**Stair-climbing mini excavator: product brief**

**Who needs it**
- An integrator equips one customer who digs in cellars, courtyards and walled gardens that are reached only by doors and stairs.
- Crews dig there by hand today. Exhaust fumes are not allowed indoors.

**What it is**
- A tracked, battery-powered mini excavator that climbs stairs. Nobody rides on it.

**Access**
- Passes openings 920 mm wide and 1,950 mm high; folded length up to 2.6 m.
- Climbs stairs with 170 mm rise and 340 mm going.
- Ready to work, up to 740 kg.

**Digging**
- Reach of 2.8 m from the slewing axis; depth of 0.8 m.
- 40 kg in the bucket at full reach, to either side, at no more than 75% of the tipping load (ISO 10567).
- Trenches no wider than 350 mm.
- Slews at least 90 degrees each way. The tail stays within 1.0 m of the slewing axis.
- One hour of continuous digging per charge.

**Safety and environment**
- Loss of power or command stops every motion, and the machine holds its place on the stairs.
- Works in rain, mud and grit.

**Interfaces**
- The site charges at 48 V. Installed drive power is 5 kW.
- The integrator's attachments bolt to rows of five M10 threads at 48 mm pitch, on two upright faces 440 mm apart. One row on each side stays free for them.

**Business**
- 40 machines a year.
- Build cost up to EUR 24,000, with little money for tooling.

**Design reasoning**

**What the stairs and the bucket ask**

Two cases size the machine. On the stairs (50%, 26.6 degrees) the machine weighs an estimated 746 kg, so the tracks must pull 746 × 9.81 × 0.447 = 3.3 kN. At full reach over the side, 40 kg hangs 3.1 m from the slewing axis, while the rollers' outer edge is only 393 mm from the middle.

Nosings lie 380 mm apart. The end rollers stand 1,018 mm apart, so the track always spans two nosings. The idler's axle is 186 mm up, above a 170 mm step, so the track meets the edge below the wheel's centre and climbs.

**A carrier with a digging module on top**

I could build one frame for everything. But the integrator's bolt rows must exist anyway, so the digging gear becomes a module whose riser sits on two of the three rows with twenty M10 bolts. The rear row stays free.

For slewing, a boom that swings on a vertical post is cheaper than a turret, but a single side cylinder hardly gives 90 degrees each way. I choose a turret on a bought 416 mm ball ring. Since 90 degrees is enough, there is no hydraulic swivel: hoses and lead lie in a fold on the deck, and stops limit travel to 135 degrees each way. By my estimate the fold frees 1.4 m and a full slew takes 1.3 m, so it needs a trial.

**Why the arm has three sections**

Two equal links for 2.8 m reach would each be (2,800 - 127 - 448) / 2 = 1,113 mm. With the boom leaning back 15 degrees, its head and the hoses over it would stand about 2.04 m high: too tall for the door. Three links of 814, 1,218 and 743 mm fold to 1.75 m.

The arm's cylinder takes the space in front of the boom, so the boom's goes behind and lifts by pulling. It works on the ring round its rod, 766 mm², and therefore gets the pump's full 200 bar: 15.3 kN. The arm, dipper and bucket cylinders push with 18.8 kN at 150 bar.

**Joint by joint at full reach**

- Boom: 15.3 kN × 212 mm = 3.2 kN m. The load takes 40 × 9.81 × 2.98 = 1.2 kN m and the arm's own weight an estimated 1.7, so about a tenth is left. Friction and pressure losses take that tenth, so the lift isn't shown until the arm is lighter or the lever longer. A 40 mm stop tube ends the stroke here. Without it the lever would fall to 179 mm and the moment to 2.7 kN m, too little to lift again.
- Middle arm: 18.8 kN × 220 mm = 4.2 kN m, and 3.3 at the end of its travel, against 0.94 from the load.
- Dipper: 18.8 kN × 148 mm = 2.8 kN m against 0.47.
- Stabilizer: 12.6 kN × 207 mm = 2.6 kN m, or 6.9 kN at the foot, 375 mm ahead of its hinge. Half the machine weighs 3.7 kN.
- Slewing: the motor gives 650 N m at the ring. On a 10 degree cross slope the load asks 40 × 9.81 × 3.11 × 0.174 = 212 N m, which leaves 440 for the arm. The same slope lowers the tipping load below 40 kg, as the centre of gravity lies higher than (54 - 40) × 2,717 / (746 × 0.176) = 290 mm, so on ground that is too steep, at an angle still to be worked out, a tilt sensor must lock the slewing, keep the arm from reaching out and stop the tracks until it is folded.

At the point of tipping the ring carries 800 kg × 9.81 × 0.393 m = 3.1 kN m. That is 4 × 3.1 / (12 × 0.326) = 3.2 kN in the worst of its twelve M12 inner screws.

**Plate, pins and bushes**

Cast links would need patterns that 40 machines cannot repay. The links, bucket, turret and hull are S355 plate, cut by laser, bent where needed and welded, with pin holes reamed after welding. That keeps tooling near zero and asks for flat shapes with open corners. Link cheeks are 5 or 6 mm, closed into boxes by 4 mm webs to save mass. The bucket's lip and teeth are wear steel.

All eighteen pivots share one 25 mm pin diameter and one bronze bush. The pivot of the bucket's rocker on the dipper is worst: with the bucket fully curled, the cylinder's 18.8 kN and the link's 16 kN add up to about 30 kN. In double shear the pin sees 30,000 / (2 × 489) = 31 MPa. Bending governs: 15,000 × 20.5 / 1,525 = 202 MPa, where quenched and tempered 42CrMo4 yields at about 750. A keeper and a peg stop each pin from turning, so that wear stays in the bush.

All five cylinders have a 40 mm bore and a 25 mm rod. Three share one barrel.

**Tracks that drive and hold**

Driving the tracks from the digging pump would need a larger pump and would hold the machine only through leaking oil. Each track has its own 1.5 kW motor and 40:1 gearbox instead. The stairs ask 3,271 / 2 × 0.1146 = 187 N m of each sprocket. The drives are rated at 175 N m and peak at 450, so a flight is short-time duty. A spring-applied brake on each motor holds 16 × 40 = 640 N m at the sprocket.

Thirty turned rollers carry the tracks on sealed bearings behind lip seals. A screw tensions each track through a recoil spring.

**Batteries, oil and stop circuit**

Four 12 V, 115 Ah AGM batteries (136 kg) would win on cost and as ballast, but the machine would weigh 834 kg, 94 more than allowed. Four lithium iron phosphate ones of 12.8 V and 100 Ah have the same case size, lie as low in the hull and weigh 48 kg. The charger must be set to 57.6 V for them. The pump draws 57 A, 57% of their nominal charge in an hour. With both tracks at full load too it would be at least 57 + 3,000 / 51.2 = 116 A, and the batteries' protection allows more than 100 A for only 5 s, so pump and tracks must not work at full load together; the controllers still need a limit for that.

The bought power pack has 2 kW and 5.5 l/min, so a pushing piston moves at 73 mm/s. At 200 bar the oil alone takes 1.8 kW, so the pump cannot stay at full pressure for long.

Two stop buttons and the radio receiver sit in one two-channel circuit. It drops the brakes' supply, the valves' supply and the main contactor. Load-holding valves on the cylinders then lock the oil.

**Hoses up the arm**

Four hoses for dipper and bucket rise beside the boom's right cheek, held by a clamp on a welded lug, and loop over its head to a clamp on the middle arm. The bucket's pair runs on through a second one. The boom's own two pass through a hole in the turret bracket.

**Assembly and service**

Welded, bored and coated structures come first. Then drives go into the hull, followed by track frames, tracks, stabilizer, batteries, electrics and covers. The riser goes on with the stabilizer's cylinder already pinned in it, then ring, turret, power pack and the arm from boom to bucket. The rear cover comes off with the riser in place, once the clamp that holds the lead and two hoses on it is undone, and bares the electrics. The batteries take longer: that clamp is undone, the lead unplugged, the stabilizer's rod unpinned and the module lifted off. I accept that for a low centre of gravity.

**Check against the brief**

- Width: met, 826 mm of 920 over the axle caps. Height: met, 1.75 m of 1.95 over the hoses. Length: met, about 2.34 m of 2.6.
- Mass: missed, an estimated 746 kg against 740. With AGM batteries the solid parts would add up to 824 kg; the lithium ones save 136 - 48 = 88, at a cost, and hoses and leads add about 10. The last 6 kg must come out of the arm, as the hull's weight is needed as ballast: the 88 kg already lower the tipping load by 88 × 393 / 2,717 = 13 kg, from 67 to 54. The machine must then be weighed, as nothing is left to spare.
- Stairs: torque is met only as short-time duty; motor heating to be tested, and balance too, since the lithium batteries raise the centre of gravity. Its place must be worked out first, as the stairs shift its line by half its height. A flight down with full batteries is also to be tested, as their protection may refuse the current that braking returns; the drives would then need a braking resistor.
- Reach: met, 3.1 m for 2.8. Depth: met, 0.98 m for 0.8, with arm, dipper and bucket lowered.
- 40 kg at full reach: to be tested on level ground. I estimate tipping at 54 kg, so the load is 74% of it, barely under the 75% allowed; the boom's margin goes in losses, so the arm must first get lighter or the boom's lever longer. On a slope it is missed, as the slope lock is still to be designed.
- Trench: met, 300 mm bucket for 350. Slewing: the stops allow 135 degrees each way; the fold of hoses and lead is to be tested. Tail: met, 0.87 m of 1.0.
- One hour of digging: the charge is enough, as the pump takes 57 Ah of 100; the heat in 6 l of oil without a cooler is to be worked out, then tested.
- Stopping and holding: brake torque is sufficient, 640 N m against 187 at each sprocket; the whole circuit to be tested.
- Rain and grit: to be tested.
- Attachment row: met, five M10 at 48 mm pitch on each side, on faces 440 mm apart. 5 kW: met, 2 × 1.5 + 2. Charging at 48 V: open, as the buyer must say whether the site's charger can be set to 57.6 V.
- Build cost: not costed; the parts must be priced against EUR 24,000 before release. Plate without tooling, no swivel, and shared pins, bushes and cylinder bores serve it; lithium batteries do not.

**Open points**

The model that follows has neither of these yet, and both hold up its release:
- an arm about 6 kg lighter, without which it stays over its mass and the boom has no margin at full reach;
- the slope lock, without which it could fall on someone. To be worked out are its angle, from the height of the centre of gravity, and how the controller knows that the arm is folded.

design.py (build123d, millimetres) builds the pieces and their assembly, and ends with product, the parts list, where each made piece names the folder of its shop programs. Its other words: bodies: what moves as one, the first standing still; joins: how the copies of a body hold; joints: a tree, each at 0 in the pose drawn; stops: copies that meet at the end of a range; loops: pins that close a linkage; couples: gears, screws, belts and cables; springs: their two ends; cables: drawn only; order: each copy with the way it comes from, and how far; show: about six seconds of the product at work; digs: goes into the ground; yearly: how many are made in a year; spec: the ratings, loads, sizes and flows of such a product; drives: what moves each axis; tools: tool points with their payload; tolerances: datums, sizes and fits that matter, by piece. Part 1 of 6:

FILE: design.py
"""Tracked stair-climbing mini excavator: a battery carrier with a slewing, electro-hydraulic digging module.

The slew axis is x = y = 0, the front is -x, and the left side is -y. Plates and links are drawn as seen from the
left: x to the rear, y up, z toward the left side. An outline is a list of corners (x, y) or (x, y, radius).
"""
import math

from build123d import *


UP = (Align.CENTER, Align.CENTER, Align.MIN)
DOWN = (Align.CENTER, Align.CENTER, Align.MAX)
SIDES = (1, -1)  # left, right
CLEAR = {3: 3.4, 4: 4.5, 5: 5.5, 6: 6.6, 8: 9, 10: 11, 12: 13.5, 16: 17.5}  # ISO 273 clearance holes
PITCH = {3: 0.5, 4: 0.7, 5: 0.8, 6: 1, 8: 1.25, 10: 1.5, 12: 1.75, 16: 2}  # ISO 261
FLATS = {8: 13, 10: 16, 12: 18, 16: 24}
SINK = {8: 17.9, 12: 26.9}  # ISO 10642 heads
WELD_NUT = {6: (11, 5, 8), 8: (14, 6.5, 10.5)}  # DIN 929: across flats, height, and the hole for its collar
LEAD_IN, BEARING_PRESS, RING_SLIP = 0.5, 0.02, 0.015  # a turning outer ring sits in an N6 seat, and a standing inner ring on a g7 journal

# Tracks and wheels
TRACK_Y, TRACK_W, TRACK_LINKS, TRACK_PITCH = 321, 180, 52, 60
BAND_T, TREAD_H, HORN_H, HORN_GAP, HORN_W = 18, 13, 11, 37, 14
# The track is 3120 long; its loop is drawn 27 shorter, without the slack that the tensioner takes up
TRACK_BOW_X, TRACK_BOW_R = (600, -250), 400  # the stiff upper run bows between the wheels
SPROCKET, SPROCKET_R, SPROCKET_TIP, SPROCKET_T, SPROCKET_TEETH = (757, 162), 105, 121, 12, 12
HUB_D, HUB_SPIGOT, HUB_CIRCLE, HUB_BOLTS = 100, 36, 76, 5
IDLER, IDLER_D, IDLER_W, IDLER_RECESS, IDLER_CAP_D, IDLER_CAP_T = (-452, 186), 160, 38, 108, 88, 6
IDLER_BEARING, IDLER_SPACER, IDLER_CAP_BOSS = (25, 52, 15), 6, 4  # 6205-2RS
ROLLER_D, ROLLER_W, ROLLER_WAIST, ROLLER_EDGE = 56, 144, (32, 68), 1.5  # a roller carries the track on both sides of its horns, as the idlers do
ROLLER_BEARING, ROLLER_SEAL, ROLLER_BORE, ROLLER_RELIEF = (20, 42, 12), (25, 42, 7), 26, (37, 12)  # 6004-2RS behind a DIN 3760 lip seal
BEARING_HALF, DISTANCE_TUBE, COLLAR_BORE = 52, (25, 2), 20.1  # the bearings stand this far from the middle, under the treads
ROLLER_SEAT, IDLER_SEAT = ROLLER_BEARING[1] - BEARING_PRESS, IDLER_BEARING[1] - BEARING_PRESS
ROLLER_JOURNAL, IDLER_JOURNAL = ROLLER_BEARING[0] - RING_SLIP, IDLER_BEARING[0] - RING_SLIP
ROLLER_Z = TREAD_H + BAND_T + ROLLER_D / 2
ROLLER_X = [-382 + 80 * i for i in range(11)] + [504, 571, 636]
TOP_ROLLER = (132, 258)
ROLLERS = [(x, ROLLER_Z) for x in ROLLER_X] + [TOP_ROLLER]
AXLE_THREAD, AXLE_CAP_D, AXLE_CAP_T, AXLE_SHORT = 20, 32, 6, 0.5  # an axle ends short of its caps, so that they clamp plates, collars and inner rings
AXLE_EDGE, AXLE_PLAY = 1, 0.25  # play at each end, so that a roller goes in between the welded plates

# Track frames
FRAME_T, FRAME_HALF, FRAME_TOP, FRAME_END, SCALLOP_R = 5, 76, 240, 564, 25
FRAME_NOSE = [(-404, 70), (-388, 102, 60), (-353, 140, 60)]
FRAME_OUTLINE = [(-404, ROLLER_Z), *FRAME_NOSE, (-330, 149, 12), (-328, FRAME_TOP, 3), (107, FRAME_TOP, 3), (118, 281, 14), (146, 281, 14),
                 (157, FRAME_TOP, 3), (FRAME_END, FRAME_TOP, 3), (FRAME_END, 92, 3), (544, 92, 3), (544, 78, 3), (526, ROLLER_Z)]
DOUBLER_OUTLINE = [(-404, ROLLER_Z), *FRAME_NOSE, (-147, 212, 8), (-146, 170, 30), (-190, 125, 45), (-199, ROLLER_Z)]
DOUBLER_ROLLERS, FRAME_ROLLERS, BOGIE_FROM = 3, 12, 10
LID_T, LID_Z, LID_X = 4, 232, (-324, 560)
CROSS_T, CROSS_Z, GUIDE_X, ABUTMENT_X, ABUTMENT_T, FRAME_RIB_X = 8, 100, (-322, -204), 235, 12, (326, 540)
PLUG_WELDS = (110, 162, 214)
SIDE_PLATE, SIDE_PLATE_AT, SIDE_PLATE_T = (520, 128), (267, 162), 1.5
SIDE_SCREWS = [(x, z) for x in (-248, 0, 248) for z in (-53, 53)]
ACCESS, ACCESS_AT = (210, 76), (218, 168)  # reaches the tension nuts
PAD, PAD_T, PAD_X, PAD_Z, PAD_PITCH = 100, 20, (-200, 330), 165, 64

# Track tensioner
SLIDE, SLIDE_WALL, SLIDE_NOSE, SLIDE_L, SLIDE_END_T, SLIDE_PLAY = 60, 4, 35, 357, 10, 1.2
SPRING_WIRE, SPRING_D, SPRING_L, SPRING_FREE, SPRING_COILS = 12, 60, 230, 263, 13  # preloaded to 4.8 kN
SEAT_T, SEAT_SPIGOT, RECOIL, TENSION_ROD_L, NUT_H = 8, 34, 18, 450, 14.8
SLIDE_END_X = IDLER[0] - SLIDE_NOSE + SLIDE_L
SPRING_X = SLIDE_END_X + SLIDE_END_T + SEAT_T

# Hull
HULL_HALF, HULL_T, HULL_FRONT, HULL_REAR, HULL_BOTTOM, HULL_EDGE, DECK_Z = 220, 5, -440, 880, 75, 352, 390
HULL_IN = HULL_HALF - HULL_T
HULL_CHIN, FLOOR_T, FLOOR_R = ((HULL_FRONT, 190), (-336, HULL_BOTTOM)), 4, 6
HULL_TAIL = ((846, HULL_BOTTOM), (HULL_REAR, 200))  # stays inside the tread's circle, so that the tracks meet a step first
RAIL_TABS = ((-396, -180), (35, 265), (557, 796))
RAIL_GROUPS, RAIL_PITCH, RAIL_Z = (-287, 150, 672), 48, 364  # the rear group takes attachments, or hoist rings for lashing and lifting
RAIL_HOLES = [[x + RAIL_PITCH * i for i in range(-2, 3)] for x in RAIL_GROUPS]
HULL_SLOTS, HULL_SLOT, SLOT_HOLES, SLOT_HOLE = ((445, 340), (497, 340)), (36, 9), ((419, 340), (523, 340)), 5
NUT_BAR, NUT_BAR_SCREWS = (216, 40, 15), (-72, 72)
HULL_RIB = (43, 266)  # inside the wall, behind each mount pad
COVER_T, COVER_SPLIT, COVER_END = 3, 245, 924  # the rear cover comes off with the riser in place
RIB_L, RIB_W, RIB_H, RIB_PITCH, FLANGE_RIB_PITCH = 16, 4, 1.2, 45, 24  # the tread is embossed in plain sheet
LOUVRE_AT, LOUVRE_PLATE, LOUVRE_T, LOUVRE, LOUVRE_PITCH = (827, 314), (94, 72), 1.5, (64, 12, 5), 20
LOUVRE_SCREWS = [(x, z) for x in (-40, 40) for z in (-29, 29)]
PANEL_T, PANEL_Z, PANEL_LIP, PANEL_HALF = 3, (274, 384), 964, 214
PANEL_SCREWS = [(y, z) for y in (-198, 198) for z in (302, 368)]
CONTROL_Z, CONTROL_HOLE, SOCKET_HOLE, LEAD_D = 332, 22.3, 32.3, 18  # IEC 60947-5-1 panel holes, and M32
CONTROL_Y = {"stop": 155, "key": 107, "light": 66, "display": 14, "charge": -44, "isolator": -97, "lead": -152}
SOCKET_H, SOCKET_DEEP, PLUG_L, ISOLATOR_DEEP = 12, 30, 30, 50
DECK_CLAMP_AT, DECK_CLAMP, DECK_CLAMP_Z, DECK_CLAMP_PITCH, CLINCH_HOLE = (700, 0), (40, 48, 72), (10, 25, 50), 34, 8.75  # two hoses, and the lead above them
BULKHEAD_X, BULKHEAD_LIP, BATTERY = (-326, 390), 36, (173, 330, 220)  # BCI group 31, whose cases may be 2 larger
BATTERY_GAP, BATTERY_PAD = (BULKHEAD_X[1] - BULKHEAD_X[0] - 4 * BATTERY[0]) / 5, (6.4, 300, 40)  # the foam pads in the gaps are drawn free
BATTERY_X = [sum(BULKHEAD_X) / 2 + (BATTERY[0] + BATTERY_GAP) * (i - 1.5) for i in range(4)]
FLOOR_Z = HULL_BOTTOM + FLOOR_T
BATTERY_TOP = FLOOR_Z + BATTERY[2]
BATTERY_PLAY, RAIL_PAD, FOAM, FOAM_SQUEEZED = 2.5, (640, 4, 20), (25, 10), 7  # the foam on the rails and under the clamp bars is drawn free
CLAMP_Z = BATTERY_TOP + FOAM_SQUEEZED
CLAMP_Y, CLAMP_BAR, CLAMP_SCREW, TERMINAL_Y, TERMINAL_H = 60, (30, 8), 24, 130, 14
TRAY_X, TRAY_Z, TRAY_T, TRAY_HALF, TRAY_LUG_X, TRAY_SCREW_Y = (435, 800), 261, 8, 198, (452, 782), 188
# On the tray: middle, case, and half the pitch of the two screws along y
INVERTER, CONTACTOR, FUSE, CONVERTER = ((130, 140, 58), 79), ((50, 56, 70), 37), ((32, 80, 34), 49), ((90, 110, 40), 64)
INVERTER_AT, CONTACTOR_AT, CONVERTER_AT, FOOT_T = ((535, -105), (535, 105)), (730, -130), (700, 110), 4
SAFETY_RELAY, PRECHARGE, SAFETY_RELAY_AT, PRECHARGE_AT = ((36, 80, 40), 49), ((30, 50, 30), 34), (778, -30), (778, -135)
FUSE_AT, LEAD_FUSE_AT, CONTROL_FUSES_AT, TRAY_WINDOW_AT, TRAY_WINDOW, GUARD_T, GUARD_RIM = (655, -120), (720, -22), (778, 110), (640, 0), (70, 90, 15), 1.5, 4

# Track drives
DRIVE_PLATE_X, DRIVE_PLATE_Z, DRIVE_PLATE_T = (604, 876), (78, 240), 8
DRIVE_PLATE_BOLTS = [(629, z) for z in (92, 149, 206)]
GEARBOX, GEARBOX_NOSE, GEARBOX_CIRCLE, GEARBOX_RATIO = (170, 160, 140), 110, 150, 40
MOTOR_D, MOTOR_L, MOTOR_FLANGE, MOTOR_BOLTS, MOTOR_SHAFT, BRAKE_D, BRAKE_L = 120, 190, 136, 112, 19, 128, 48.4
BRAKE_HOLES = [(56 * math.cos(math.radians(a)), 56 * math.sin(math.radians(a))) for a in (0, 120, 240)]
MOTOR_Y, MOTOR_X = HULL_IN - GEARBOX[2] / 2, SPROCKET[0] - GEARBOX[0] / 2
RELEASE_AT, RELEASE_L, RELEASE_NOTCH = 32, 150, (60, 26, 8)  # the brakes' hand levers stand up through the tray

# Pivots: one pin, bush and boss diameter throughout
PIN_D, PIN_PLAY, STUD_D, STUD_L, STUD_RELIEF, CAP_D, CAP_T = 25, 0.05, 16, 27, (13, 4), 50, 5
BOSS_D, BUSH_D, BUSH_L, BUSH_FLANGE, BUSH_PRESS, BOSS_HOLE = 50, 32, 25, (44, 2.5), 0.06, 50.4
BUSH_BORE = 25.1  # closes by 0.04 as the bush is pressed in
PIN_FLATS, PIN_FLATS_L, PEG_D, PEG_L, PEG_R, KEEPER_PLAY = 18, 4.5, 5, 10, 20, 0.2  # on the right side a keeper and a peg stop each pin from turning
NARROW, WIDE, BROAD = 62, 90, 134  # lengths of the bosses
FORK = {NARROW: 34, WIDE: 48, BROAD: 70}  # half the gap of the fork round each
PIN_L = {NARROW: 80, WIDE: 116, BROAD: 160}
FORK_T, CHEEK_T, WEB_T, WEB_R = 10, 6, 4, 6

# Riser, pedestal and slew ring
RISER_X, RISER_Z, RISER_T, RISER_R, RISER_FOOT, RISER_NOTCH = (-395, 258), 485, 6, 10, 348, 397
RISER_PLAY, SHIM, PIN_WAY = 1.5, (212, 38), 56  # shims of 1 to 2 are chosen to fill the play; reamer and pin reach the lugs through the right wall
RISER_IN = HULL_HALF + RISER_PLAY
RISER_RIB_X, RISER_RIB_Z, TUNNEL, TUNNEL_END, MOUTH, MOUTH_END = (-262, 235), 397, 62, 70, 98, -232
FOOT_RING, FOOT_RING_T, PEDESTAL_R, PEDESTAL_T, PEDESTAL_H, PEDESTAL_GAP = (490, 370), 8, 195, 6, 47, 19
TOP_RING, TOP_RING_T, PEDESTAL_BOLT_R, PEDESTAL_BOLTS = (424, 290), 12, 227, (30, 60, 120, 154, 206, 240, 300, 330)
GUSSETS, SLEW_STOPS, STOP_T, SLEW_RANGE = (15, 45, 75, 105, 255, 285, 315, 345), (144, 216), 20, 135
STOP_H, DOG_H = 85, 54
BUFFER, BUFFER_STUD, BUFFER_AT = (25, 22, 15), 18, (230, 73)  # on each stop
LIMIT_ANGLE, LIMIT_D, LIMIT_L, LIMIT_GAP = 18, 12, 55, 2  # a limit switch sees its stop 12 degrees before the dog meets it
PEDESTAL_SLOTS = (60, 90, 120, 240, 270, 300)
WALL_Z = RISER_Z + FOOT_RING_T
RING_Z = WALL_Z + PEDESTAL_H + TOP_RING_T
RING_D, RACE_D, RING_H, RING_STEP, RING_CIRCLES, RING_BOLTS = 416, 356, 44, 6, (326, 388), 12
SEAT_RING, SEAT_RING_T, SEAT_RING_RIM, TOP_RING_RIM, PILOT_PLAY = (428, 360), 6, 4, 3, 0.2  # both seats are milled after welding, with a rim as pilot
KEY_HOLE, KEY_HOLE_ANGLE, RING_NIPPLE_Z = 25, 60, 32  # the inner ring's screws and teeth are reached through the turret
MODULE, RING_TEETH, PINION_TEETH, PINION_W, BACKLASH = 4, 72, 17, 40, 0.6
PINION_X, PINION_Z = MODULE * (RING_TEETH - PINION_TEETH) / 2, RING_Z + 4
ORBIT_SHAFT, ORBIT_KEY, ORBIT_PILOT, ORBIT_BOLTS, ORBIT_D, ORBIT_L, ORBIT_FLANGE_T = 25, (8, 15.8, 0.5), 82.5, 106.4, 80, 145, 14  # SAE A, DIN 6885
ORBIT_BRAKE, ORBIT_DRAIN_Z = (86, 45), 168

# Turret
DISC_D, DISC_T, SKIRT_T, SKIRT_H, TAIL_END, TAIL_HALF = 680, 12, 4, 45, 815, 180
DISC_Z = RING_Z + RING_STEP + RING_H + SEAT_RING_T
TURRET_Z = DISC_Z + DISC_T
RAIL_Y, RAIL_T = 164, 6
RAIL_OUTLINE = [(-132, 0), (-98, 45, 4), (522, 45, 3), (522, 133, 4), (567, 133, 4), (567, 45, 3), (632, 45, 3), (668, 8, 3), (668, 0)]
PACK_AT, TANK_D, TANK_Y, MANIFOLD_W, PUMP_D, PUMP_L, PACK_BOLTS = (721, 733), 196, (-300, -40), 70, 150, 230, (-62, 62)
SADDLE_Y, SADDLE_R = -130, 114
VALVE_X, VALVE_BLOCK, VALVE_SECTION, VALVE_FOOT_Y, VALVE_BOLT_X, VALVE_PORT_Z = 410, (120, 264, 96), 42, 146, 40, (38, 72)
COIL_D, COIL_H, COIL_X = 38, 62, 32
RECEIVER_AT, RECEIVER = (399, 732), (62, 66, 34)
STATION, STATION_BASE_H, STATION_WALL, STATION_HOLES, STATION_BELOW = (68, 53), 27, 2.5, ((-27, -20), (27, 20)), 94  # a stop button on the right rail
LEAD_CLAMP_AT, LEAD_CLAMP_TILT, LEAD_CLAMP, LEAD_CLAMP_PITCH = (330, TURRET_Z + 27), 30, (48, 28, 42), 33  # takes the pull of the lead
BOX_AT, BOX, BOX_LID, BOX_WALL, TIE_X, TIE_W, TIE_T = (590, -125), (160, 110, 76), 20, 3, (576, 624), 7.6, 1.6
BOARD, BOARD_T, BOARD_HOLES, BOARD_LIFT = (146, 96), 1.6, [(x, y) for x in (-68, 68) for y in (-43, 43)], 8
LIMIT_PLUG_AT = (12, -36)  # on the board
BRACKET_BASE_X, BRACKET_HALF, BRACKET_BOLTS = (-141, 185), 116, [(x, y) for x in (-118, -70, 92, 140) for y in (-98, 98)]
BRACKET_Z = TURRET_Z + FORK_T
BRACKET_OUTLINE = [(-141, BRACKET_Z), (-143, 680, 10), (-187, 735, 3), (-158, 743, 4), (-170, 822, 28), (165, 890, 10), (195, 862, 10), (153, BRACKET_Z)]
BRACKET_WEB_X, BRACKET_WEB_H, HOSE_HOLE_AT, HOSE_HOLE = 40, 120, (-15, 700), 56

# Arm: each link has its own frame, turned by its angle in the travelling pose
FOOT, BOOM_ANCHOR = (-127, 791), (153, 848)
BOOM_ANGLE, BOOM_PIVOT, BOOM_LUG = 69.7, (405, 40), (447, -55)  # the boom has the same outline from either end
BOOM_END = [(425, 101, 30), (516, -101, 38)]
BOOM_WEB = [(-392, -64), (-330, -91), (105, -91), (384, 24)]
BOOM_CLAMP_AT, BOOM_CLAMP_TILT, BOOM_CLAMP_Y = (50, 1340), 25, 84  # holds the arm's four hoses beside the boom's right cheek
ARM_ANGLE, ARM_L, ARM_LIFT, ARM_ANCHOR, ARM_T, DOUBLER_D = 6.5, 1218, (-274, -74), (-462, -74), 5, 60
ARM_OUTLINE = [(-1268, 28, 20), (-1238, 56, 20), (-385, 136, 250), (56, 44, 6), (56, -35, 6), (-274, -120, 60), (-494, -120, 30), (-551, -51, 15), (-1262, -46, 30)]
ARM_TOP, ARM_BOTTOM = [(-1150, 52), (-386, 123), (-170, 78)], [(-1070, -37), (-170, -37)]
ARM_RIB_X, ARM_RIB_H = (-1056, -720, -190), 90
HOSE_CLAMP_X, HOSE_SLOT_X, HOSE_NOTCH_X = (-900, -450), -520, -600
UNION_D, UNION_L, UNIONS = 17, 66, {"bucket": ((-972, 1548), 8), "dipper": ((-40, 1668), 22)}  # where the hoses are joined: place and slope
DIPPER_ANGLE, DIPPER_L, DIPPER_ROCKER, DIPPER_LUG, DIPPER_ANCHOR = 8.75, 743, (0, -619), (168, -194), (-91, -52)
DIPPER_OUTLINE = [(-147, -52, 30), (-105, 2, 40), (-10, 48, 42), (72, 10, 40), (114, -115, 30), (205, -163, 30), (205, -217, 24), (60, -272, 25),
                  (57, -408), (36, -779, 34), (-36, -779, 34), (-52, -455), (-65, -105, 20), (-100, -92, 25)]
DIPPER_FRONT, DIPPER_BACK = [(-12, -26), (-54, -130), (-26, -728)], [(16, -24), (49, -280), (27, -728)]
ROCKER_ROD, ROCKER_LINK = (-198, -72), (-205, -186)
ROCKER_OUTLINE = [(34, 52, 42), (50, -34, 40), (-157, -93, 10), (-161, -216, 8), (-238, -216, 8), (-240, -54, 25), (-204, -16, 25)]
LINK_D, LINK_WALL = 40, 4
BUCKET_ANGLE, BUCKET_EAR, BUCKET_HALF, SHELL_T, SHELL_R, SHELL_CENTRE = 37, (-36, -98), 150, 4, 115, (100, -174)
SHELL_FLOOR, SHELL_BACK, SHELL_WRAP, LIP_L, LIP_T, LIP_BEVEL, LIP_LAND = 142, 104, 120, 70, 8, 35, 3
BUCKET_RIM = [(312, -275, 3), (186, -183, 300), (121, -114, 150), (93, -67, 100), (68, -10, 3)]
EAR_OUTLINE = [(-8, 53, 36), (-64, -23, 60), (-85, -111, 34), (-14, -159), (24, -128), (74, -16), (64, -4, 3)]
SHELL_NOTCH = 26  # between the ears, for the dipper when the bucket is curled
BUCKET_BEAM, BUCKET_BEAM_FROM, BUCKET_BEAM_ANGLE = (36, 10), 32, 171  # one behind each end of the ears carries their load to the sides
TOOTH_W, TOOTH_Y, TOOTH_OUTLINE = 20, (-120, -40, 40, 120), [(0, 0), (72, 0), (78, 1), (78, 3), (36, 15, 20), (0, 8)]

# Stabilizer blade
BLADE_HINGE, BLADE_ANGLE, BLADE_LEVER, BLADE_ANCHOR = (-516, 288), -41.5, (-49, 246), (199, 428)
BLADE_LINE, BLADE_T, BLADE_HALF = [(-445, -163), (-391, -92), (-303, 78)], 10, 225
LEG_OUTLINE = [(36, -36, 34), (36, 36, 34), (-89, 36, 8), (4, 290, 5), (-56, 309, 5), (-158, 28, 5), (-345, 28), (-375, -28), (-90, -28, 100), (-30, -36, 100)]
NOSE_T, NOSE_Z, NOSE_BOLTS = 10, (200, 392), [(y, z) for y in (-185, 185) for z in (246, 308, 370)]
NOSE_LUG_OUTLINE = [(-450, 205), (-450, 347), (-566, 345, 18), (-556, 252, 30)]
TOW_HOLE_AT, TOW_HOLE = (-478, 246), 24  # for a shackle

# Cylinders 40/25
BORE, ROD_D, BARREL_D, BARREL_FROM, CAP_SPIGOT, NECK_D, COPE_FROM = 40, 25, 50, 34, 8, 36, 17
LONG_BARREL, SHORT_BARREL, BLADE_BARREL, DEAD_LENGTH = 505, 375, 475, 125  # from the pin to the gland's face; stroke = barrel - dead length
GLAND_FLANGE, GLAND_L, GLAND_NOSE, GLAND_THREAD, GLAND_THREAD_L, FINE = 10, 33, 8, 44, 16, 1.5
SLIP, HUB, SEAL_GROOVE, O_RING_GROOVE, SQUEEZE = 0.15, 32, (33, 6), (35, 4), 0.6  # the seals are drawn free
GLAND_O_RING_Z, GLAND_SEAL_Z, GLAND_PLAY, SPANNER_HOLES = -29, -14, 0.1, (4, 42)
BACK_UP_T, BACK_UP_Z = 1.4, GLAND_O_RING_Z + O_RING_GROOVE[1] / 2  # the gland's groove is wider by a back-up ring on the O-ring's air side
SCARF_ANGLE, SCARF_GAP = 30, 0.1  # the back-up ring's cut, which the pressure closes
WIPER_D, WIPER_L, WIPER_LIP = 33, 5, (30.5, 2)  # the wiper snaps in behind the lip, to ISO 6195 A
PISTON_D, PISTON_L, PISTON_HUB, PISTON_GROOVE, ROD_THREAD, ROD_THREAD_L = 39.7, 24, 8, (32.5, 3.2), 20, (23, 23)  # groove to ISO 7425-1
GUIDE_RING, GUIDE_RING_Z, GUIDE_PLAY = (36.9, 4), (2, 18), 0.1  # grooves to ISO 10766
ROD_SOCKET, ROD_SOCKET_PLAY, ROD_O_RING, ROD_O_RING_GROOVE = 8, 0.1, 2, (28.2, 2.7)  # the rod enters the piston and is sealed there
LONG_NECK, SHORT_NECK, NECK_TIP = 70, 50, 29
STOP_TUBE_L, STOP_TUBE_BORE = 40, 25.1  # ends the boom's stroke while its cylinder still has the lever to lift the load
PORT_D, PORT_L, PORT_SEAT, PORT_WAY, PORT_PITCH, PORT_BASE, PORT_GLAND = 20, 34, 23, 6, 38, 46, 47
G14, G14_PITCH, G14_DRILL, G14_L, G14_STUD, PIPE_D, PIPE_WALL, PIPE_Z, PIPE_GAP = 13.16, 1.337, 11.8, 12.5, 10, 10, 1.5, 11, 5  # ISO 228 G1/4
VALVE_L, VALVE_TAIL, VALVE_SPLAY, VALVE_H, VALVE_D = 48, 34, 32, 58, 22
CLOSED = {"long": 676, "middle": 580, "short": 445}  # from pin to pin
PISTON_X = BARREL_FROM + CAP_SPIGOT + PISTON_HUB  # rear face of a piston that is right home
ROD_FROM = PISTON_X + PISTON_L - ROD_SOCKET  # the rod's shoulder then
ROD_L = {"long": CLOSED["long"] - LONG_NECK - ROD_FROM, "middle": CLOSED["middle"] - LONG_NECK - ROD_FROM, "short": CLOSED["short"] - SHORT_NECK - ROD_FROM}


def turned(point, angle, origin=(0, 0)):
    """A point of a link's frame in the frame that carries it."""
    c, s = math.cos(math.radians(angle)), math.sin(math.radians(angle))
    return origin[0] + point[0] * c - point[1] * s, origin[1] + point[0] * s + point[1] * c


def opposite(point):
    return (-point[0], -point[1], *point[2:])


def heading(a, b):
    return math.degrees(math.atan2(b[1] - a[1], b[0] - a[0]))


BOOM_MIDDLE = turned(BOOM_PIVOT, BOOM_ANGLE, FOOT)
HEAD, CROWN, TOE = (turned(p, BOOM_ANGLE, BOOM_MIDDLE) for p in (BOOM_PIVOT, BOOM_LUG, opposite(BOOM_LUG)))
ARM_PINS = [(0, 0), (-ARM_L, 0), ARM_LIFT, ARM_ANCHOR]
_, KNEE, LIFT, DIPPER_BASE = (turned(p, ARM_ANGLE, HEAD) for p in ARM_PINS)
WRIST, ROCK, DIPPER_ROD, BUCKET_BASE = (turned(p, DIPPER_ANGLE, KNEE) for p in ((0, -DIPPER_L), DIPPER_ROCKER, DIPPER_LUG, DIPPER_ANCHOR))
BUCKET_ROD, LINK_TOP = (turned(p, 0, ROCK) for p in (ROCKER_ROD, ROCKER_LINK))
EAR = turned(BUCKET_EAR, BUCKET_ANGLE, WRIST)
BLADE_ROD = turned(BLADE_LEVER, BLADE_ANGLE, BLADE_HINGE)
LINK_L = math.dist(LINK_TOP, EAR)
LIP_AT = (SHELL_CENTRE[0] + SHELL_FLOOR, SHELL_CENTRE[1] - SHELL_R)
TOOTH_AT = (LIP_AT[0] + 30, LIP_AT[1] + LIP_T)

# name: base pin, rod pin, barrel, rod, base eye, rod eye, and the turn of the ports about the barrel
CYLINDERS = {
    "boom": (BOOM_ANCHOR, CROWN, LONG_BARREL, "long", BROAD, NARROW, 180),
    "arm": (TOE, LIFT, LONG_BARREL, "long", NARROW, WIDE, 0),
    "dipper": (DIPPER_BASE, DIPPER_ROD, LONG_BARREL, "middle", WIDE, NARROW, 0),
    "bucket": (BUCKET_BASE, BUCKET_ROD, SHORT_BARREL, "short", NARROW, WIDE, 180),
    "blade": (BLADE_ANCHOR, BLADE_ROD, BLADE_BARREL, "middle", NARROW, WIDE, -90),
}


def ports(barrel, at_base=False):
    """Along a barrel: the port that opens straight into it, the one that feeds the pipe, and the pipe's far end."""
    if at_base:
        return PORT_BASE, PORT_BASE + PORT_PITCH, barrel - PORT_GLAND
    return barrel - PORT_GLAND, barrel - PORT_GLAND - PORT_PITCH, PORT_BASE


# Sketches that several pieces use


def outline(corners):
    """A face inside corners (x, y) or (x, y, radius)."""
    with BuildSketch() as face:
        points = [c[:2] for c in corners]
        area = sum(a[0] * b[1] - b[0] * a[1] for a, b in zip(points, points[1:] + points[:1]))
        Polygon(*(points if area > 0 else points[::-1]), align=None)
        for x, y, radius in (c for c in corners if len(c) == 3):
            fillet(min(face.vertices(), key=lambda v: math.hypot(v.X - x, v.Y - y)), radius)
    return face.sketch


def strip(line, thickness, radius):
    """The section of a sheet whose middle follows the line, bent to an inner radius."""
    ways = [heading(a, b) for a, b in zip(line, line[1:])]
    edges = {1: [], -1: []}
    for point, before, after in zip(line, ways[:1] + ways, ways + ways[-1:]):
        bend = (after - before + 180) % 360 - 180
        for side, edge in edges.items():
            corner = turned((0, side * thickness / 2 / math.cos(math.radians(bend / 2))), before + bend / 2, point)
            edge.append((*corner, radius + thickness * (side * bend < 0)) if abs(bend) > 0.01 else corner)
    return outline(edges[1] + edges[-1][::-1])


def scalloped(corners, axles):
    """A frame plate's outline with a lobe round each axle."""
    with BuildSketch() as face:
        add(outline(corners))
        with Locations(*[(x, ROLLER_Z) for x in axles]):
            Circle(SCALLOP_R)
        for a, b in zip(axles, axles[1:]):
            with Locations(((a + b) / 2, ROLLER_Z - 10)):
                Rectangle(b - a - 2 * SCALLOP_R, 20, mode=Mode.SUBTRACT)
        notches = [v for v in face.vertices() if abs(v.Y - ROLLER_Z) < 0.01 and axles[0] < v.X < axles[-1]]
        fillet(notches, 7)
    return face.sketch


def pin_holes(*places):
    """In a fork: each pin's hole, and toward +x that of its keeper's peg."""
    with BuildSketch() as face:
        with Locations(*places):
            Circle(PIN_D / 2)
            with Locations((PEG_R, 0)):
                Circle(PEG_D / 2)
    return face.sketch


def gear_outline(teeth, inner, outer, thinner, root_radius=0):
    """Involute teeth of 20 degrees between two radii; one tooth lies on +x."""
    base = MODULE * teeth / 2 * math.cos(math.radians(20))

    def involute(radius):
        angle = math.acos(min(base / radius, 1))
        return math.tan(angle) - angle

    half = (math.pi * MODULE / 2 - thinner) / (MODULE * teeth) + involute(MODULE * teeth / 2)
    start = max(inner, base)
    radii = (start, start + 0.4 * (outer - start), outer)
    rise, fall = ([turned((r, 0), side * math.degrees(half - involute(r))) for r in radii] for side in (-1, 1))
    root = [tuple(c * (inner - 1) / start for c in flank[0]) for flank in (rise, fall)]
    with BuildSketch() as tooth:
        with BuildLine():
            ThreePointArc(*rise)
            RadiusArc(rise[-1], fall[-1], -outer)
            ThreePointArc(*fall[::-1])
            Polyline(fall[0], root[1], root[0], rise[0])
        make_face()
    with BuildSketch() as face:
        Circle(inner)
        with PolarLocations(0, teeth):
            add(tooth.sketch)
        if root_radius:
            fillet([v for v in face.vertices() if math.hypot(v.X, v.Y) < inner + 0.01 and abs(v.Y) > 0.01], root_radius)
    return face.sketch


def track_wheels():
    """The circles that the track's inner face lies on, in turn, each with the directions in which the track meets and leaves it."""
    top = TOP_ROLLER[1] + ROLLER_D / 2
    circles = [((ROLLER_X[0], ROLLER_Z), ROLLER_D / 2), ((ROLLER_X[-1], ROLLER_Z), ROLLER_D / 2), (SPROCKET, SPROCKET_R),
               *[((x, top - TRACK_BOW_R), TRACK_BOW_R) for x in TRACK_BOW_X], (IDLER, IDLER_D / 2)]
    normals = [heading(a, b) - math.degrees(math.acos((r - s) / math.dist(a, b))) for (a, r), (b, s) in zip(circles, circles[1:] + circles[:1])]
    return [(centre, r, normals[k - 1], normals[k - 1] + (normals[k] - normals[k - 1]) % 360) for k, (centre, r) in enumerate(circles)]


def track_loop(offset):
    wheels = track_wheels()
    with BuildSketch() as face:
        with BuildLine():
            for (centre, r, meets, leaves), (following, s, _, _) in zip(wheels, wheels[1:] + wheels[:1]):
                CenterArc(centre, r + offset, meets, leaves - meets)
                Line(turned((r + offset, 0), leaves, centre), turned((s + offset, 0), leaves, following))
        make_face()
    return face.sketch


def track_links(phase):
    """A place on the track's inner face for each link, x outward; phase 0 is over a sprocket tooth."""
    cord = SPROCKET_TEETH * TRACK_PITCH / (2 * math.pi) - SPROCKET_R
    wheels = track_wheels()[2:] + track_wheels()[:2]
    runs = []
    for (centre, r, meets, leaves), (following, s, _, _) in zip(wheels, wheels[1:] + wheels[:1]):
        runs.append((math.radians(leaves - meets) * (r + cord), centre, r, meets, leaves - meets))
        runs.append((math.dist(turned((r, 0), leaves, centre), turned((s, 0), leaves, following)), centre, r, leaves, 0))
    length = sum(run[0] for run in runs)
    first = math.radians(-wheels[0][2] % 360) * (SPROCKET_R + cord)
    places = []
    for k in range(TRACK_LINKS):
        along = (first + (k + phase) * length / TRACK_LINKS) % length
        for long, centre, r, angle, wrap in runs:
            if along < long:
                angle += wrap * along / long
                places.append(Location(turned((r, 0 if wrap else along), angle, centre), angle))
                break
            along -= long
    return places


def shell_section(radius):
    """All that lies inside the bucket's floor, curve and back, at this radius from the curve's centre."""
    back = -90 - SHELL_WRAP
    with BuildSketch() as face:
        with BuildLine():
            CenterArc(SHELL_CENTRE, radius, -90, -SHELL_WRAP)
            Polyline(turned((radius, 0), back, SHELL_CENTRE), turned((radius, -140), back, SHELL_CENTRE),
                     (LIP_AT[0] + 120, 0), (LIP_AT[0] + 120, SHELL_CENTRE[1] - radius), (SHELL_CENTRE[0], SHELL_CENTRE[1] - radius))
        make_face()
    return face.sketch


# Hull

PAD_BOLTS = [(x + dx * PAD_PITCH / 2, PAD_Z + dz * PAD_PITCH / 2) for x in PAD_X for dx in SIDES for dz in SIDES]
GEARBOX_BOLTS = [turned((GEARBOX_CIRCLE / 2, 0), 45 + 90 * k, SPROCKET) for k in range(4)]


def make_hull_side():
    edge = [(HULL_REAR, HULL_EDGE, 2)]
    for start, end in RAIL_TABS[::-1]:
        edge += [(end, HULL_EDGE, 2), (end, DECK_Z, 3), (start, DECK_Z, 3), (start, HULL_EDGE, 2)]
    with BuildPart() as side:
        with BuildSketch():
            add(outline([*[(*p, FLOOR_R + FLOOR_T) for p in (*HULL_CHIN, *HULL_TAIL)], *edge, (HULL_FRONT, HULL_EDGE, 2)]))
            with Locations(*[(x, RAIL_Z) for group in RAIL_HOLES for x in group]):
                Circle(CLEAR[10] / 2, mode=Mode.SUBTRACT)
            with Locations(*PAD_BOLTS, *GEARBOX_BOLTS):
                Circle(CLEAR[12] / 2, mode=Mode.SUBTRACT)
            with Locations(SPROCKET):
                Circle(GEARBOX_NOSE / 2 + 0.25, mode=Mode.SUBTRACT)
            with Locations(*DRIVE_PLATE_BOLTS):
                Circle(WELD_NUT[8][2] / 2, mode=Mode.SUBTRACT)
            with Locations(*HULL_SLOTS):
                SlotOverall(*HULL_SLOT, mode=Mode.SUBTRACT)
            with Locations(*SLOT_HOLES):
                Circle(SLOT_HOLE / 2, mode=Mode.SUBTRACT)
            with Locations(LOUVRE_AT):
                RectangleRounded(LOUVRE[0], 54, 4, mode=Mode.SUBTRACT)
                with Locations(*LOUVRE_SCREWS):
                    Circle(4 / 2, mode=Mode.SUBTRACT)
        extrude(amount=HULL_T)
    return side.part


def make_hull_floor():
    half = FLOOR_T / 2
    slope, rise = heading(*HULL_CHIN), heading(*HULL_TAIL)
    line = [(HULL_FRONT + half, DECK_Z - 2), (HULL_FRONT + half, HULL_CHIN[0][1] + half * math.tan(math.radians(45 + slope / 2))),
            (HULL_CHIN[1][0] - half * math.tan(math.radians(slope / 2)), HULL_BOTTOM + half),
            (HULL_TAIL[0][0] - half * math.tan(math.radians(rise / 2)), HULL_BOTTOM + half),
            (HULL_REAR - half, HULL_TAIL[1][1] + half * math.tan(math.radians(45 - rise / 2))), (HULL_REAR - half, DECK_Z - 2)]
    with BuildPart() as floor:
        extrude(strip(line, FLOOR_T, FLOOR_R), amount=HULL_IN, both=True)
        with BuildSketch(Plane.ZY.offset(-HULL_FRONT)):
            with Locations(*NOSE_BOLTS):
                Circle(CLEAR[12] / 2)
        extrude(amount=-FLOOR_T, mode=Mode.SUBTRACT)
        with BuildSketch(Plane.ZY.offset(-HULL_REAR)):  # the window behind the control panel
            with Locations((0, CONTROL_Z)):
                RectangleRounded(360, 72, 8)
            with Locations(*PANEL_SCREWS):
                Circle(WELD_NUT[6][2] / 2)
        extrude(amount=FLOOR_T, mode=Mode.SUBTRACT)
        with Locations(*[(x, FLOOR_Z, 0) for x in (-300, 420)]):  # drains
            Cylinder(6, 2 * FLOOR_T, rotation=(90, 0, 0), mode=Mode.SUBTRACT)
    return floor.part


def make_bulkhead():
    half, high = FLOOR_T / 2, CLAMP_Z - FLOOR_Z
    with BuildPart() as bulkhead:
        extrude(strip([(half, 0), (half, high - half), (BULKHEAD_LIP, high - half)], FLOOR_T, FLOOR_R), amount=HULL_IN, both=True)
        with Locations(*[(CLAMP_SCREW, high, s * CLAMP_Y) for s in SIDES]):
            Cylinder(WELD_NUT[8][2] / 2, 2 * FLOOR_T, rotation=(90, 0, 0), mode=Mode.SUBTRACT)
        with BuildSketch(Plane.ZY):  # air for the batteries
            with Locations(*[(s * 100, high / 2) for s in SIDES]):
                RectangleRounded(120, 110, 15)
        extrude(amount=-FLOOR_T, mode=Mode.SUBTRACT)
    return bulkhead.part


def make_hull_rib():
    wide, high = HULL_RIB
    with BuildPart() as rib:
        with BuildSketch():
            add(outline([(0, 8), (8, 0), (wide, 0), (wide, 150, 40), (12, high, 5), (0, high)]))
        extrude(amount=CHEEK_T)
    return rib.part


def make_battery_rail():
    with BuildPart() as rail:
        with BuildSketch():
            Rectangle(BULKHEAD_X[1] - BULKHEAD_X[0] - 60, 25, align=(Align.CENTER, Align.MIN))
        extrude(amount=FLOOR_T)
    return rail.part


def make_battery_clamp():
    span = BULKHEAD_X[1] - BULKHEAD_X[0] + 2 * CLAMP_SCREW
    with BuildPart() as bar:
        with BuildSketch():
            RectangleRounded(span + CLAMP_BAR[0], CLAMP_BAR[0], 5)
            with GridLocations(span, 0, 2, 1):
                Circle(CLEAR[8] / 2, mode=Mode.SUBTRACT)
        extrude(amount=CLAMP_BAR[1])
    return bar.part


def make_nut_bar():
    long, high, thick = NUT_BAR
    with BuildPart() as bar:
        with BuildSketch():
            Rectangle(long, high, align=(Align.CENTER, Align.MAX))
            with Locations((0, RAIL_Z - DECK_Z)):
                with GridLocations(RAIL_PITCH, 0, 5, 1):
                    Circle(10 / 2, mode=Mode.SUBTRACT)
        extrude(amount=thick)
        with Locations(*[Pos(x, 0, thick / 2) * Rot(-90, 0, 0) for x in NUT_BAR_SCREWS]):
            Hole(6 / 2, 14)
            Hole(5 / 2, 18)
    return bar.part


def make_tray_lug():
    reach = HULL_IN - TRAY_SCREW_Y
    with BuildPart() as lug:
        with BuildSketch():
            add(outline([(-15, reach), (-15, -10, 5), (15, -10, 5), (15, reach)]))
            Circle(6 / 2, mode=Mode.SUBTRACT)
        extrude(amount=CROSS_T)
    return lug.part


TRAY_SCREWS = [(x, s * TRAY_SCREW_Y) for x in TRAY_LUG_X for s in SIDES]
TRAY_UNITS = [*[(at, INVERTER) for at in INVERTER_AT], (CONTACTOR_AT, CONTACTOR), (CONVERTER_AT, CONVERTER), (SAFETY_RELAY_AT, SAFETY_RELAY),
              (PRECHARGE_AT, PRECHARGE), *[(at, FUSE) for at in (FUSE_AT, LEAD_FUSE_AT, CONTROL_FUSES_AT)]]
UNIT_SCREWS = [(x, y + s * half) for (x, y), (_, half) in TRAY_UNITS for s in SIDES]


def make_electrics_tray():
    with BuildPart() as tray:
        with BuildSketch():
            with Locations((sum(TRAY_X) / 2, 0)):
                RectangleRounded(TRAY_X[1] - TRAY_X[0], 2 * TRAY_HALF, 6)
            with Locations(TRAY_WINDOW_AT):  # the motors' cables come up here
                RectangleRounded(*TRAY_WINDOW, mode=Mode.SUBTRACT)
            with Locations(*[(TRAY_X[0], s * MOTOR_Y) for s in SIDES]):
                RectangleRounded(*RELEASE_NOTCH, mode=Mode.SUBTRACT)
            with Locations(*TRAY_SCREWS):
                Circle(CLEAR[6] / 2, mode=Mode.SUBTRACT)
            with Locations(*UNIT_SCREWS):
                Circle(6 / 2, mode=Mode.SUBTRACT)
        extrude(amount=TRAY_T)
    return tray.part


COVER_SCREWS = [(x + dx, s * (HULL_IN - NUT_BAR[2] / 2)) for x in RAIL_GROUPS for dx in NUT_BAR_SCREWS for s in SIDES]
COVER_FLANGES = list(zip([HULL_FRONT + 1] + [end + 3 for _, end in RAIL_TABS], [start - 3 for start, _ in RAIL_TABS] + [COVER_END]))
FRONT_COVER, REAR_COVER = ((HULL_FRONT + 1, COVER_SPLIT - 1), COVER_FLANGES[:2]), ((COVER_SPLIT + 1, COVER_END), COVER_FLANGES[2:])
COVER_DROP = DECK_Z - HULL_EDGE - 2
DECK_CLAMP_SCREWS = [(DECK_CLAMP_AT[0], DECK_CLAMP_AT[1] + s * DECK_CLAMP_PITCH / 2) for s in SIDES]


def top_ribs(span):
    """(x, y, angle) of the tread's ribs, on what the riser leaves open."""
    start = max(span[0], RISER_X[1]) + RIB_PITCH / 3
    rows = [start + RIB_PITCH * i for i in range(int((span[1] - start) / RIB_PITCH + 0.7))] if span[0] > RISER_X[0] else [RISER_X[0] - RIB_PITCH / 2]
    grid = [(x, RIB_PITCH * j, 45 * (-1) ** (i + j)) for i, x in enumerate(rows) for j in range(-4, 5)]
    return [rib for rib in grid if math.dist(rib[:2], DECK_CLAMP_AT) > RIB_PITCH]


def flange_ribs(flanges):
    """Their x on the flanges."""
    counts = [int((end - start - 6) / FLANGE_RIB_PITCH) for start, end in flanges]
    return [sum(flange) / 2 + FLANGE_RIB_PITCH * (i - (count - 1) / 2) for flange, count in zip(flanges, counts) for i in range(count)]


FLANGE_RIB_Z = 15 - COVER_DROP


def deck_cover(span, flanges):
    """A cover that lies on the nut bars, with flanges down into the notches of the hull's edge."""
    half, top = COVER_T / 2, HULL_HALF - 2 * COVER_T
    line = [(half - HULL_HALF, -COVER_DROP), (half - HULL_HALF, half), (HULL_HALF - half, half), (HULL_HALF - half, -COVER_DROP)]
    rib = Wedge(RIB_L + 2 * RIB_H, RIB_H, RIB_W + 2 * RIB_H, RIB_H, RIB_H, RIB_L + RIB_H, RIB_W + RIB_H, rotation=(90, 0, 0),
                align=(Align.CENTER, Align.MIN, Align.CENTER))
    places = [Pos(x, y) * Rot(0, 0, angle) for x, y, angle in top_ribs(span)]
    places += [Pos(x, s * (HULL_HALF - COVER_T), FLANGE_RIB_Z) * Rot(-90 * s, 0, 0) * Rot(0, 0, 45) for x in flange_ribs(flanges) for s in SIDES]
    with BuildPart() as cover:
        with Locations((sum(span) / 2, 0)):
            Box(span[1] - span[0], 2 * top, COVER_T, align=UP)
        for start, end in flanges:
            with BuildSketch(Plane.YZ.offset(start)):
                add(strip(line, COVER_T, COVER_T))
            extrude(amount=end - start)
        with Locations(*[p for p in COVER_SCREWS if span[0] < p[0] < span[1]]):
            Hole(CLEAR[6] / 2)
        with Locations(*[place * Pos(0, 0, COVER_T) for place in places]):
            add(rib)
        with Locations(*places):
            add(rib, mode=Mode.SUBTRACT)
    return cover.part


def make_front_cover():
    return deck_cover(*FRONT_COVER)


def make_rear_cover():
    plain = deck_cover(*REAR_COVER)
    with BuildPart() as cover:
        add(plain)
        with Locations(*DECK_CLAMP_SCREWS):
            Hole(CLINCH_HOLE / 2)
    return cover.part


def make_louvre_plate():
    long, wide, high = LOUVRE

    def hood(drop):
        """The room under a louvre's skin: full height at its cut edge, falling to the other three sides."""
        ends = [Wire.make_polygon([(s * long / 2, -wide / 2, drop), (s * (long / 2 - high), -wide / 2, drop + high), (s * long / 2, wide / 2, drop)]) for s in SIDES]
        return ConvexPolyhedron([v.center() for end in ends for v in end.vertices()], align=None, mode=Mode.PRIVATE)

    skin, room = hood(LOUVRE_T), hood(0)
    with BuildPart() as plate:
        with BuildSketch():
            Rectangle(*LOUVRE_PLATE)
            with Locations(*LOUVRE_SCREWS):
                Circle(CLEAR[4] / 2, mode=Mode.SUBTRACT)
        extrude(amount=LOUVRE_T)
        with GridLocations(0, LOUVRE_PITCH, 1, 3):
            add(skin)
            add(room, mode=Mode.SUBTRACT)
    return plate.part


def make_rear_panel():
    half = PANEL_T / 2
    with BuildPart() as panel:
        extrude(strip([(half, PANEL_Z[1]), (half, PANEL_Z[0] + half), (PANEL_LIP - HULL_REAR, PANEL_Z[0] + half)], PANEL_T, 4), amount=PANEL_HALF, both=True)
        with BuildSketch(Plane.ZY):
            for name, y in CONTROL_Y.items():
                with Locations((-y, CONTROL_Z)):
                    Circle((SOCKET_HOLE if name == "lead" else CONTROL_HOLE) / 2)
            with Locations(*PANEL_SCREWS):
                Circle(CLEAR[6] / 2)
        extrude(amount=-PANEL_T, mode=Mode.SUBTRACT)
    return panel.part


def make_drive_plate():
    (x0, x1), (z0, z1) = DRIVE_PLATE_X, DRIVE_PLATE_Z
    with BuildPart() as plate:
        with BuildSketch():
            add(outline([(x0, z0, 8), (HULL_TAIL[0][0] - HULL_REAR + x1, z0, 20), (x1, HULL_TAIL[1][1], 20), (x1, z1, 20), (x0, z1, 8)]))
            with Locations(SPROCKET):
                Circle(GEARBOX_NOSE / 2 + 0.25, mode=Mode.SUBTRACT)
            with Locations(*GEARBOX_BOLTS):
                Circle(CLEAR[12] / 2, mode=Mode.SUBTRACT)
            with Locations(*DRIVE_PLATE_BOLTS):
                Circle(CLEAR[8] / 2, mode=Mode.SUBTRACT)
        extrude(amount=DRIVE_PLATE_T)
    return plate.part


# Track frames and running gear


def frame_plate_face():
    with BuildSketch() as face:
        add(scalloped(FRAME_OUTLINE, ROLLER_X[:FRAME_ROLLERS]))
        with Locations(*ROLLERS[:FRAME_ROLLERS], TOP_ROLLER):
            Circle(ROLLER_BEARING[0] / 2, mode=Mode.SUBTRACT)
        with Locations(*[(FRAME_RIB_X[-1] + CROSS_T / 2, z) for z in PLUG_WELDS]):
            Circle(3, mode=Mode.SUBTRACT)
    return face.sketch


def make_inner_frame_plate():
    with BuildPart() as plate:
        extrude(frame_plate_face(), amount=FRAME_T)
    return plate.part


def make_outer_frame_plate():
    with BuildPart() as plate:
        with BuildSketch():
            add(frame_plate_face())
            with Locations(ACCESS_AT):
                RectangleRounded(*ACCESS, 12, mode=Mode.SUBTRACT)
            with Locations(*[turned(p, 0, SIDE_PLATE_AT) for p in SIDE_SCREWS]):
                Circle(4 / 2, mode=Mode.SUBTRACT)
        extrude(amount=FRAME_T)
    return plate.part


def make_nose_doubler():
    with BuildPart() as plate:
        with BuildSketch():
            add(scalloped(DOUBLER_OUTLINE, ROLLER_X[:DOUBLER_ROLLERS]))
            with Locations(*ROLLERS[:DOUBLER_ROLLERS]):
                Circle(ROLLER_BEARING[0] / 2, mode=Mode.SUBTRACT)
        extrude(amount=FRAME_T)
    return plate.part


def make_bogie_strip():
    axles = ROLLER_X[BOGIE_FROM:]
    with BuildPart() as plate:
        with BuildSketch():
            add(scalloped([(axles[0], ROLLER_Z), (axles[-1], ROLLER_Z), (axles[-1], ROLLER_Z + SCALLOP_R), (axles[0], ROLLER_Z + SCALLOP_R)], axles))
            with Locations(*ROLLERS[BOGIE_FROM:-1]):
                Circle(ROLLER_BEARING[0] / 2, mode=Mode.SUBTRACT)
        extrude(amount=FRAME_T)
    return plate.part

def make_frame_lid():
    with BuildPart() as lid:
        with BuildSketch():
            with Locations((sum(LID_X) / 2, 0)):
                Rectangle(LID_X[1] - LID_X[0], 2 * FRAME_HALF)
            with Locations(*[(TOP_ROLLER[0], s * FRAME_HALF) for s in SIDES]):  # the top roller's treads dip in here
                RectangleRounded(ROLLER_D - 10, 2 * FRAME_HALF - ROLLER_WAIST[1] + 6, 5, mode=Mode.SUBTRACT)
        extrude(amount=LID_T)
    return lid.part


def make_slide_guide():
    with BuildPart() as guide:
        with BuildSketch():
            Rectangle(2 * FRAME_HALF, LID_Z - CROSS_Z, align=(Align.CENTER, Align.MIN))
            with Locations((0, IDLER[1] - CROSS_Z)):
                RectangleRounded(SLIDE + SLIDE_PLAY, SLIDE + SLIDE_PLAY, 4, mode=Mode.SUBTRACT)
        extrude(amount=CROSS_T)
    return guide.part


def make_abutment():
    with BuildPart() as plate:
        with BuildSketch():
            Rectangle(2 * FRAME_HALF, LID_Z - CROSS_Z, align=(Align.CENTER, Align.MIN))
            with Locations((0, IDLER[1] - CROSS_Z)):
                Circle(CLEAR[16] / 2, mode=Mode.SUBTRACT)
        extrude(amount=ABUTMENT_T)
    return plate.part


def make_frame_rib():
    with BuildPart() as plate:
        with BuildSketch():
            Rectangle(2 * FRAME_HALF, LID_Z - CROSS_Z, align=(Align.CENTER, Align.MIN))
            with Locations((0, IDLER[1] - CROSS_Z)):  # the tension rod passes here when the idler is run back
                Circle(12, mode=Mode.SUBTRACT)
        extrude(amount=CROSS_T)
    return plate.part


def make_mount_pad():
    with BuildPart() as pad:
        with BuildSketch():
            RectangleRounded(PAD, PAD, 12)
            with GridLocations(PAD_PITCH, PAD_PITCH, 2, 2):
                Circle(12 / 2, mode=Mode.SUBTRACT)
        extrude(amount=PAD_T)
    return pad.part


def make_side_plate():
    with BuildPart() as plate:
        with BuildSketch():
            RectangleRounded(*SIDE_PLATE, 5)
            with Locations(*SIDE_SCREWS):
                Circle(CLEAR[4] / 2, mode=Mode.SUBTRACT)
        extrude(amount=SIDE_PLATE_T)
    return plate.part


def make_roller():
    rim, half, seat, (waist, gap) = ROLLER_D / 2, ROLLER_W / 2, ROLLER_SEAT / 2, ROLLER_WAIST
    relief, floor = ROLLER_RELIEF[0] / 2, BEARING_HALF - ROLLER_RELIEF[1]
    end = [(waist / 2, gap / 2), (rim - ROLLER_EDGE, gap / 2), (rim, gap / 2 + ROLLER_EDGE), (rim, half - LEAD_IN), (rim - LEAD_IN, half), (seat + LEAD_IN, half),
           (seat, half - LEAD_IN), (seat, BEARING_HALF), (relief, BEARING_HALF), (relief, floor), (ROLLER_BORE / 2, floor)]
    with BuildPart() as roller:
        with BuildSketch(Plane.XZ):
            add(outline(end + [(r, -z) for r, z in end[::-1]]))
        revolve(axis=Axis.Z)
    return roller.part


def make_distance_tube():
    with BuildPart() as tube:
        Cylinder(DISTANCE_TUBE[0] / 2, 2 * BEARING_HALF)
        Hole(DISTANCE_TUBE[0] / 2 - DISTANCE_TUBE[1])
    return tube.part


COLLAR_FROM = BEARING_HALF + ROLLER_BEARING[2]
COLLAR_L = {"roller": FRAME_HALF - AXLE_PLAY - COLLAR_FROM, "bogie": FRAME_HALF + FRAME_T - AXLE_PLAY - COLLAR_FROM}
AXLE_L = {plates: 2 * (FRAME_HALF - AXLE_SHORT) + plates * FRAME_T for plates in (2, 3, 4)}


def collar(length):
    """Stands between a bearing's inner ring and the plate; the seal runs on it."""
    with BuildPart() as ring:
        Cylinder(ROLLER_SEAL[0] / 2, length, align=UP)
        chamfer(ring.edges().filter_by(GeomType.CIRCLE), LEAD_IN)
        Hole(COLLAR_BORE / 2)
    return ring.part


def make_roller_collar():
    return collar(COLLAR_L["roller"])


def make_bogie_collar():
    return collar(COLLAR_L["bogie"])


def axle(journal, length):
    """A plain axle, tapped M8 at both ends."""
    with BuildPart() as shaft:
        Cylinder(journal / 2, length)
        chamfer(shaft.edges().filter_by(GeomType.CIRCLE), AXLE_EDGE)
        with Locations(*[Rot(turn, 0, 0) * Pos(0, 0, length / 2) for turn in (0, 180)]):
            CounterBoreHole(6.8 / 2, 8 / 2, AXLE_THREAD, AXLE_THREAD + 5)
    return shaft.part


def make_roller_axle():  # it lies in reamed holes of both plates
    return axle(ROLLER_JOURNAL, AXLE_L[2])


def make_nose_axle():
    return axle(ROLLER_JOURNAL, AXLE_L[3])


def make_bogie_axle():
    return axle(ROLLER_JOURNAL, AXLE_L[4])


def make_axle_cap():
    with BuildPart() as cap:
        Cylinder(AXLE_CAP_D / 2, AXLE_CAP_T, align=UP)
        chamfer(cap.edges().group_by(Axis.Z)[-1], 2)
        with Locations((0, 0, AXLE_CAP_T)):
            CounterSinkHole(CLEAR[8] / 2, SINK[8] / 2, counter_sink_angle=90)
    return cap.part


def make_sprocket():
    root = SPROCKET_R - 0.1
    with BuildPart() as sprocket:
        with BuildSketch():
            Circle(root)
            with PolarLocations(0, SPROCKET_TEETH):
                add(outline([(root - 4, -14), (SPROCKET_TIP, -6, 4), (SPROCKET_TIP, 6, 4), (root - 4, 14)]))
            fillet([v for v in vertices() if abs(math.hypot(v.X, v.Y) - root) < 0.01], 6)
            Circle(HUB_SPIGOT / 2 + 0.15, mode=Mode.SUBTRACT)
        extrude(amount=SPROCKET_T)
        with Locations((0, 0, SPROCKET_T)):
            with PolarLocations(HUB_CIRCLE / 2, HUB_BOLTS, 90):
                CounterSinkHole(CLEAR[12] / 2, SINK[12] / 2, counter_sink_angle=90)
    return sprocket.part


IDLER_IN = SLIDE / 2 + IDLER_SPACER
IDLER_HUB = 2 * IDLER_BEARING[2] + IDLER_SPACER


def make_idler_wheel():
    rim, seat, wide = IDLER_D / 2, IDLER_SEAT / 2, IDLER_BEARING[2]
    with BuildPart() as wheel:
        with BuildSketch(Plane.XZ):
            Polygon((seat + 1, 0), (rim - 2, 0), (rim, 2), (rim, IDLER_W - 3), (rim - 3, IDLER_W), (IDLER_RECESS / 2, IDLER_W),
                    (IDLER_CAP_D / 2 + 2, IDLER_HUB + 1), (IDLER_CAP_D / 2 + 2, IDLER_HUB), (seat + 1, IDLER_HUB), (seat, IDLER_HUB - 1),
                    (seat, wide + IDLER_SPACER), (seat - 3, wide + IDLER_SPACER), (seat - 3, wide), (seat, wide), (seat, 1), align=None)
        revolve(axis=Axis.Z)
    return wheel.part


def make_idler_cap():
    with BuildPart() as cap:
        Cylinder(HUB / 2, IDLER_CAP_BOSS, align=UP)
        with Locations((0, 0, IDLER_CAP_BOSS)):
            Cylinder(IDLER_CAP_D / 2, IDLER_CAP_T, align=UP)
        chamfer(cap.edges().group_by(Axis.Z)[-1], 1.5)
        with Locations((0, 0, IDLER_CAP_BOSS + IDLER_CAP_T)):
            CounterSinkHole(CLEAR[8] / 2, SINK[8] / 2, counter_sink_angle=90)
    return cap.part


IDLER_AXLE_HALF = IDLER_IN + IDLER_HUB - 1  # the caps clamp the rings, not the axle


def make_idler_axle():
    return axle(IDLER_JOURNAL, 2 * IDLER_AXLE_HALF)


def make_idler_spacer():
    with BuildPart() as ring:
        Cylinder(HUB / 2, IDLER_SPACER, align=UP)
        Hole(IDLER_BEARING[0] / 2 + 0.25)
    return ring.part


def make_idler_slide():
    with BuildPart() as tube:
        with BuildSketch(Plane.YZ.offset(-SLIDE_NOSE)):
            RectangleRounded(SLIDE, SLIDE, 2 * SLIDE_WALL)
            RectangleRounded(SLIDE - 2 * SLIDE_WALL, SLIDE - 2 * SLIDE_WALL, SLIDE_WALL, mode=Mode.SUBTRACT)
        extrude(amount=SLIDE_L)
        Hole(IDLER_BEARING[0] / 2)
    return tube.part


def make_slide_end():
    with BuildPart() as plate:
        with BuildSketch():
            RectangleRounded(SLIDE - SLIDE_WALL, SLIDE - SLIDE_WALL, 1.5 * SLIDE_WALL)
            Circle(CLEAR[16] / 2, mode=Mode.SUBTRACT)
        extrude(amount=SLIDE_END_T)
    return plate.part


def make_spring_seat():  # the two spigots meet at the end of the recoil
    with BuildPart() as seat:
        Cylinder(SPRING_D / 2, SEAT_T, align=DOWN)
        Cylinder(SEAT_SPIGOT / 2, (SPRING_L - RECOIL) / 2, align=UP)
        chamfer(seat.edges().group_by(Axis.Z)[-1], 2)
        Hole(16.5 / 2)
    return seat.part


def make_recoil_spring():
    with BuildPart() as spring:
        Cylinder(SPRING_D / 2, SPRING_L, align=UP)
        Hole(SPRING_D / 2 - SPRING_WIRE)
    return spring.part


# Riser, pedestal and turret

PEDESTAL_HOLES = [turned((PEDESTAL_BOLT_R, 0), a) for a in PEDESTAL_BOLTS]
RISER_UNDER = RISER_Z - RISER_T
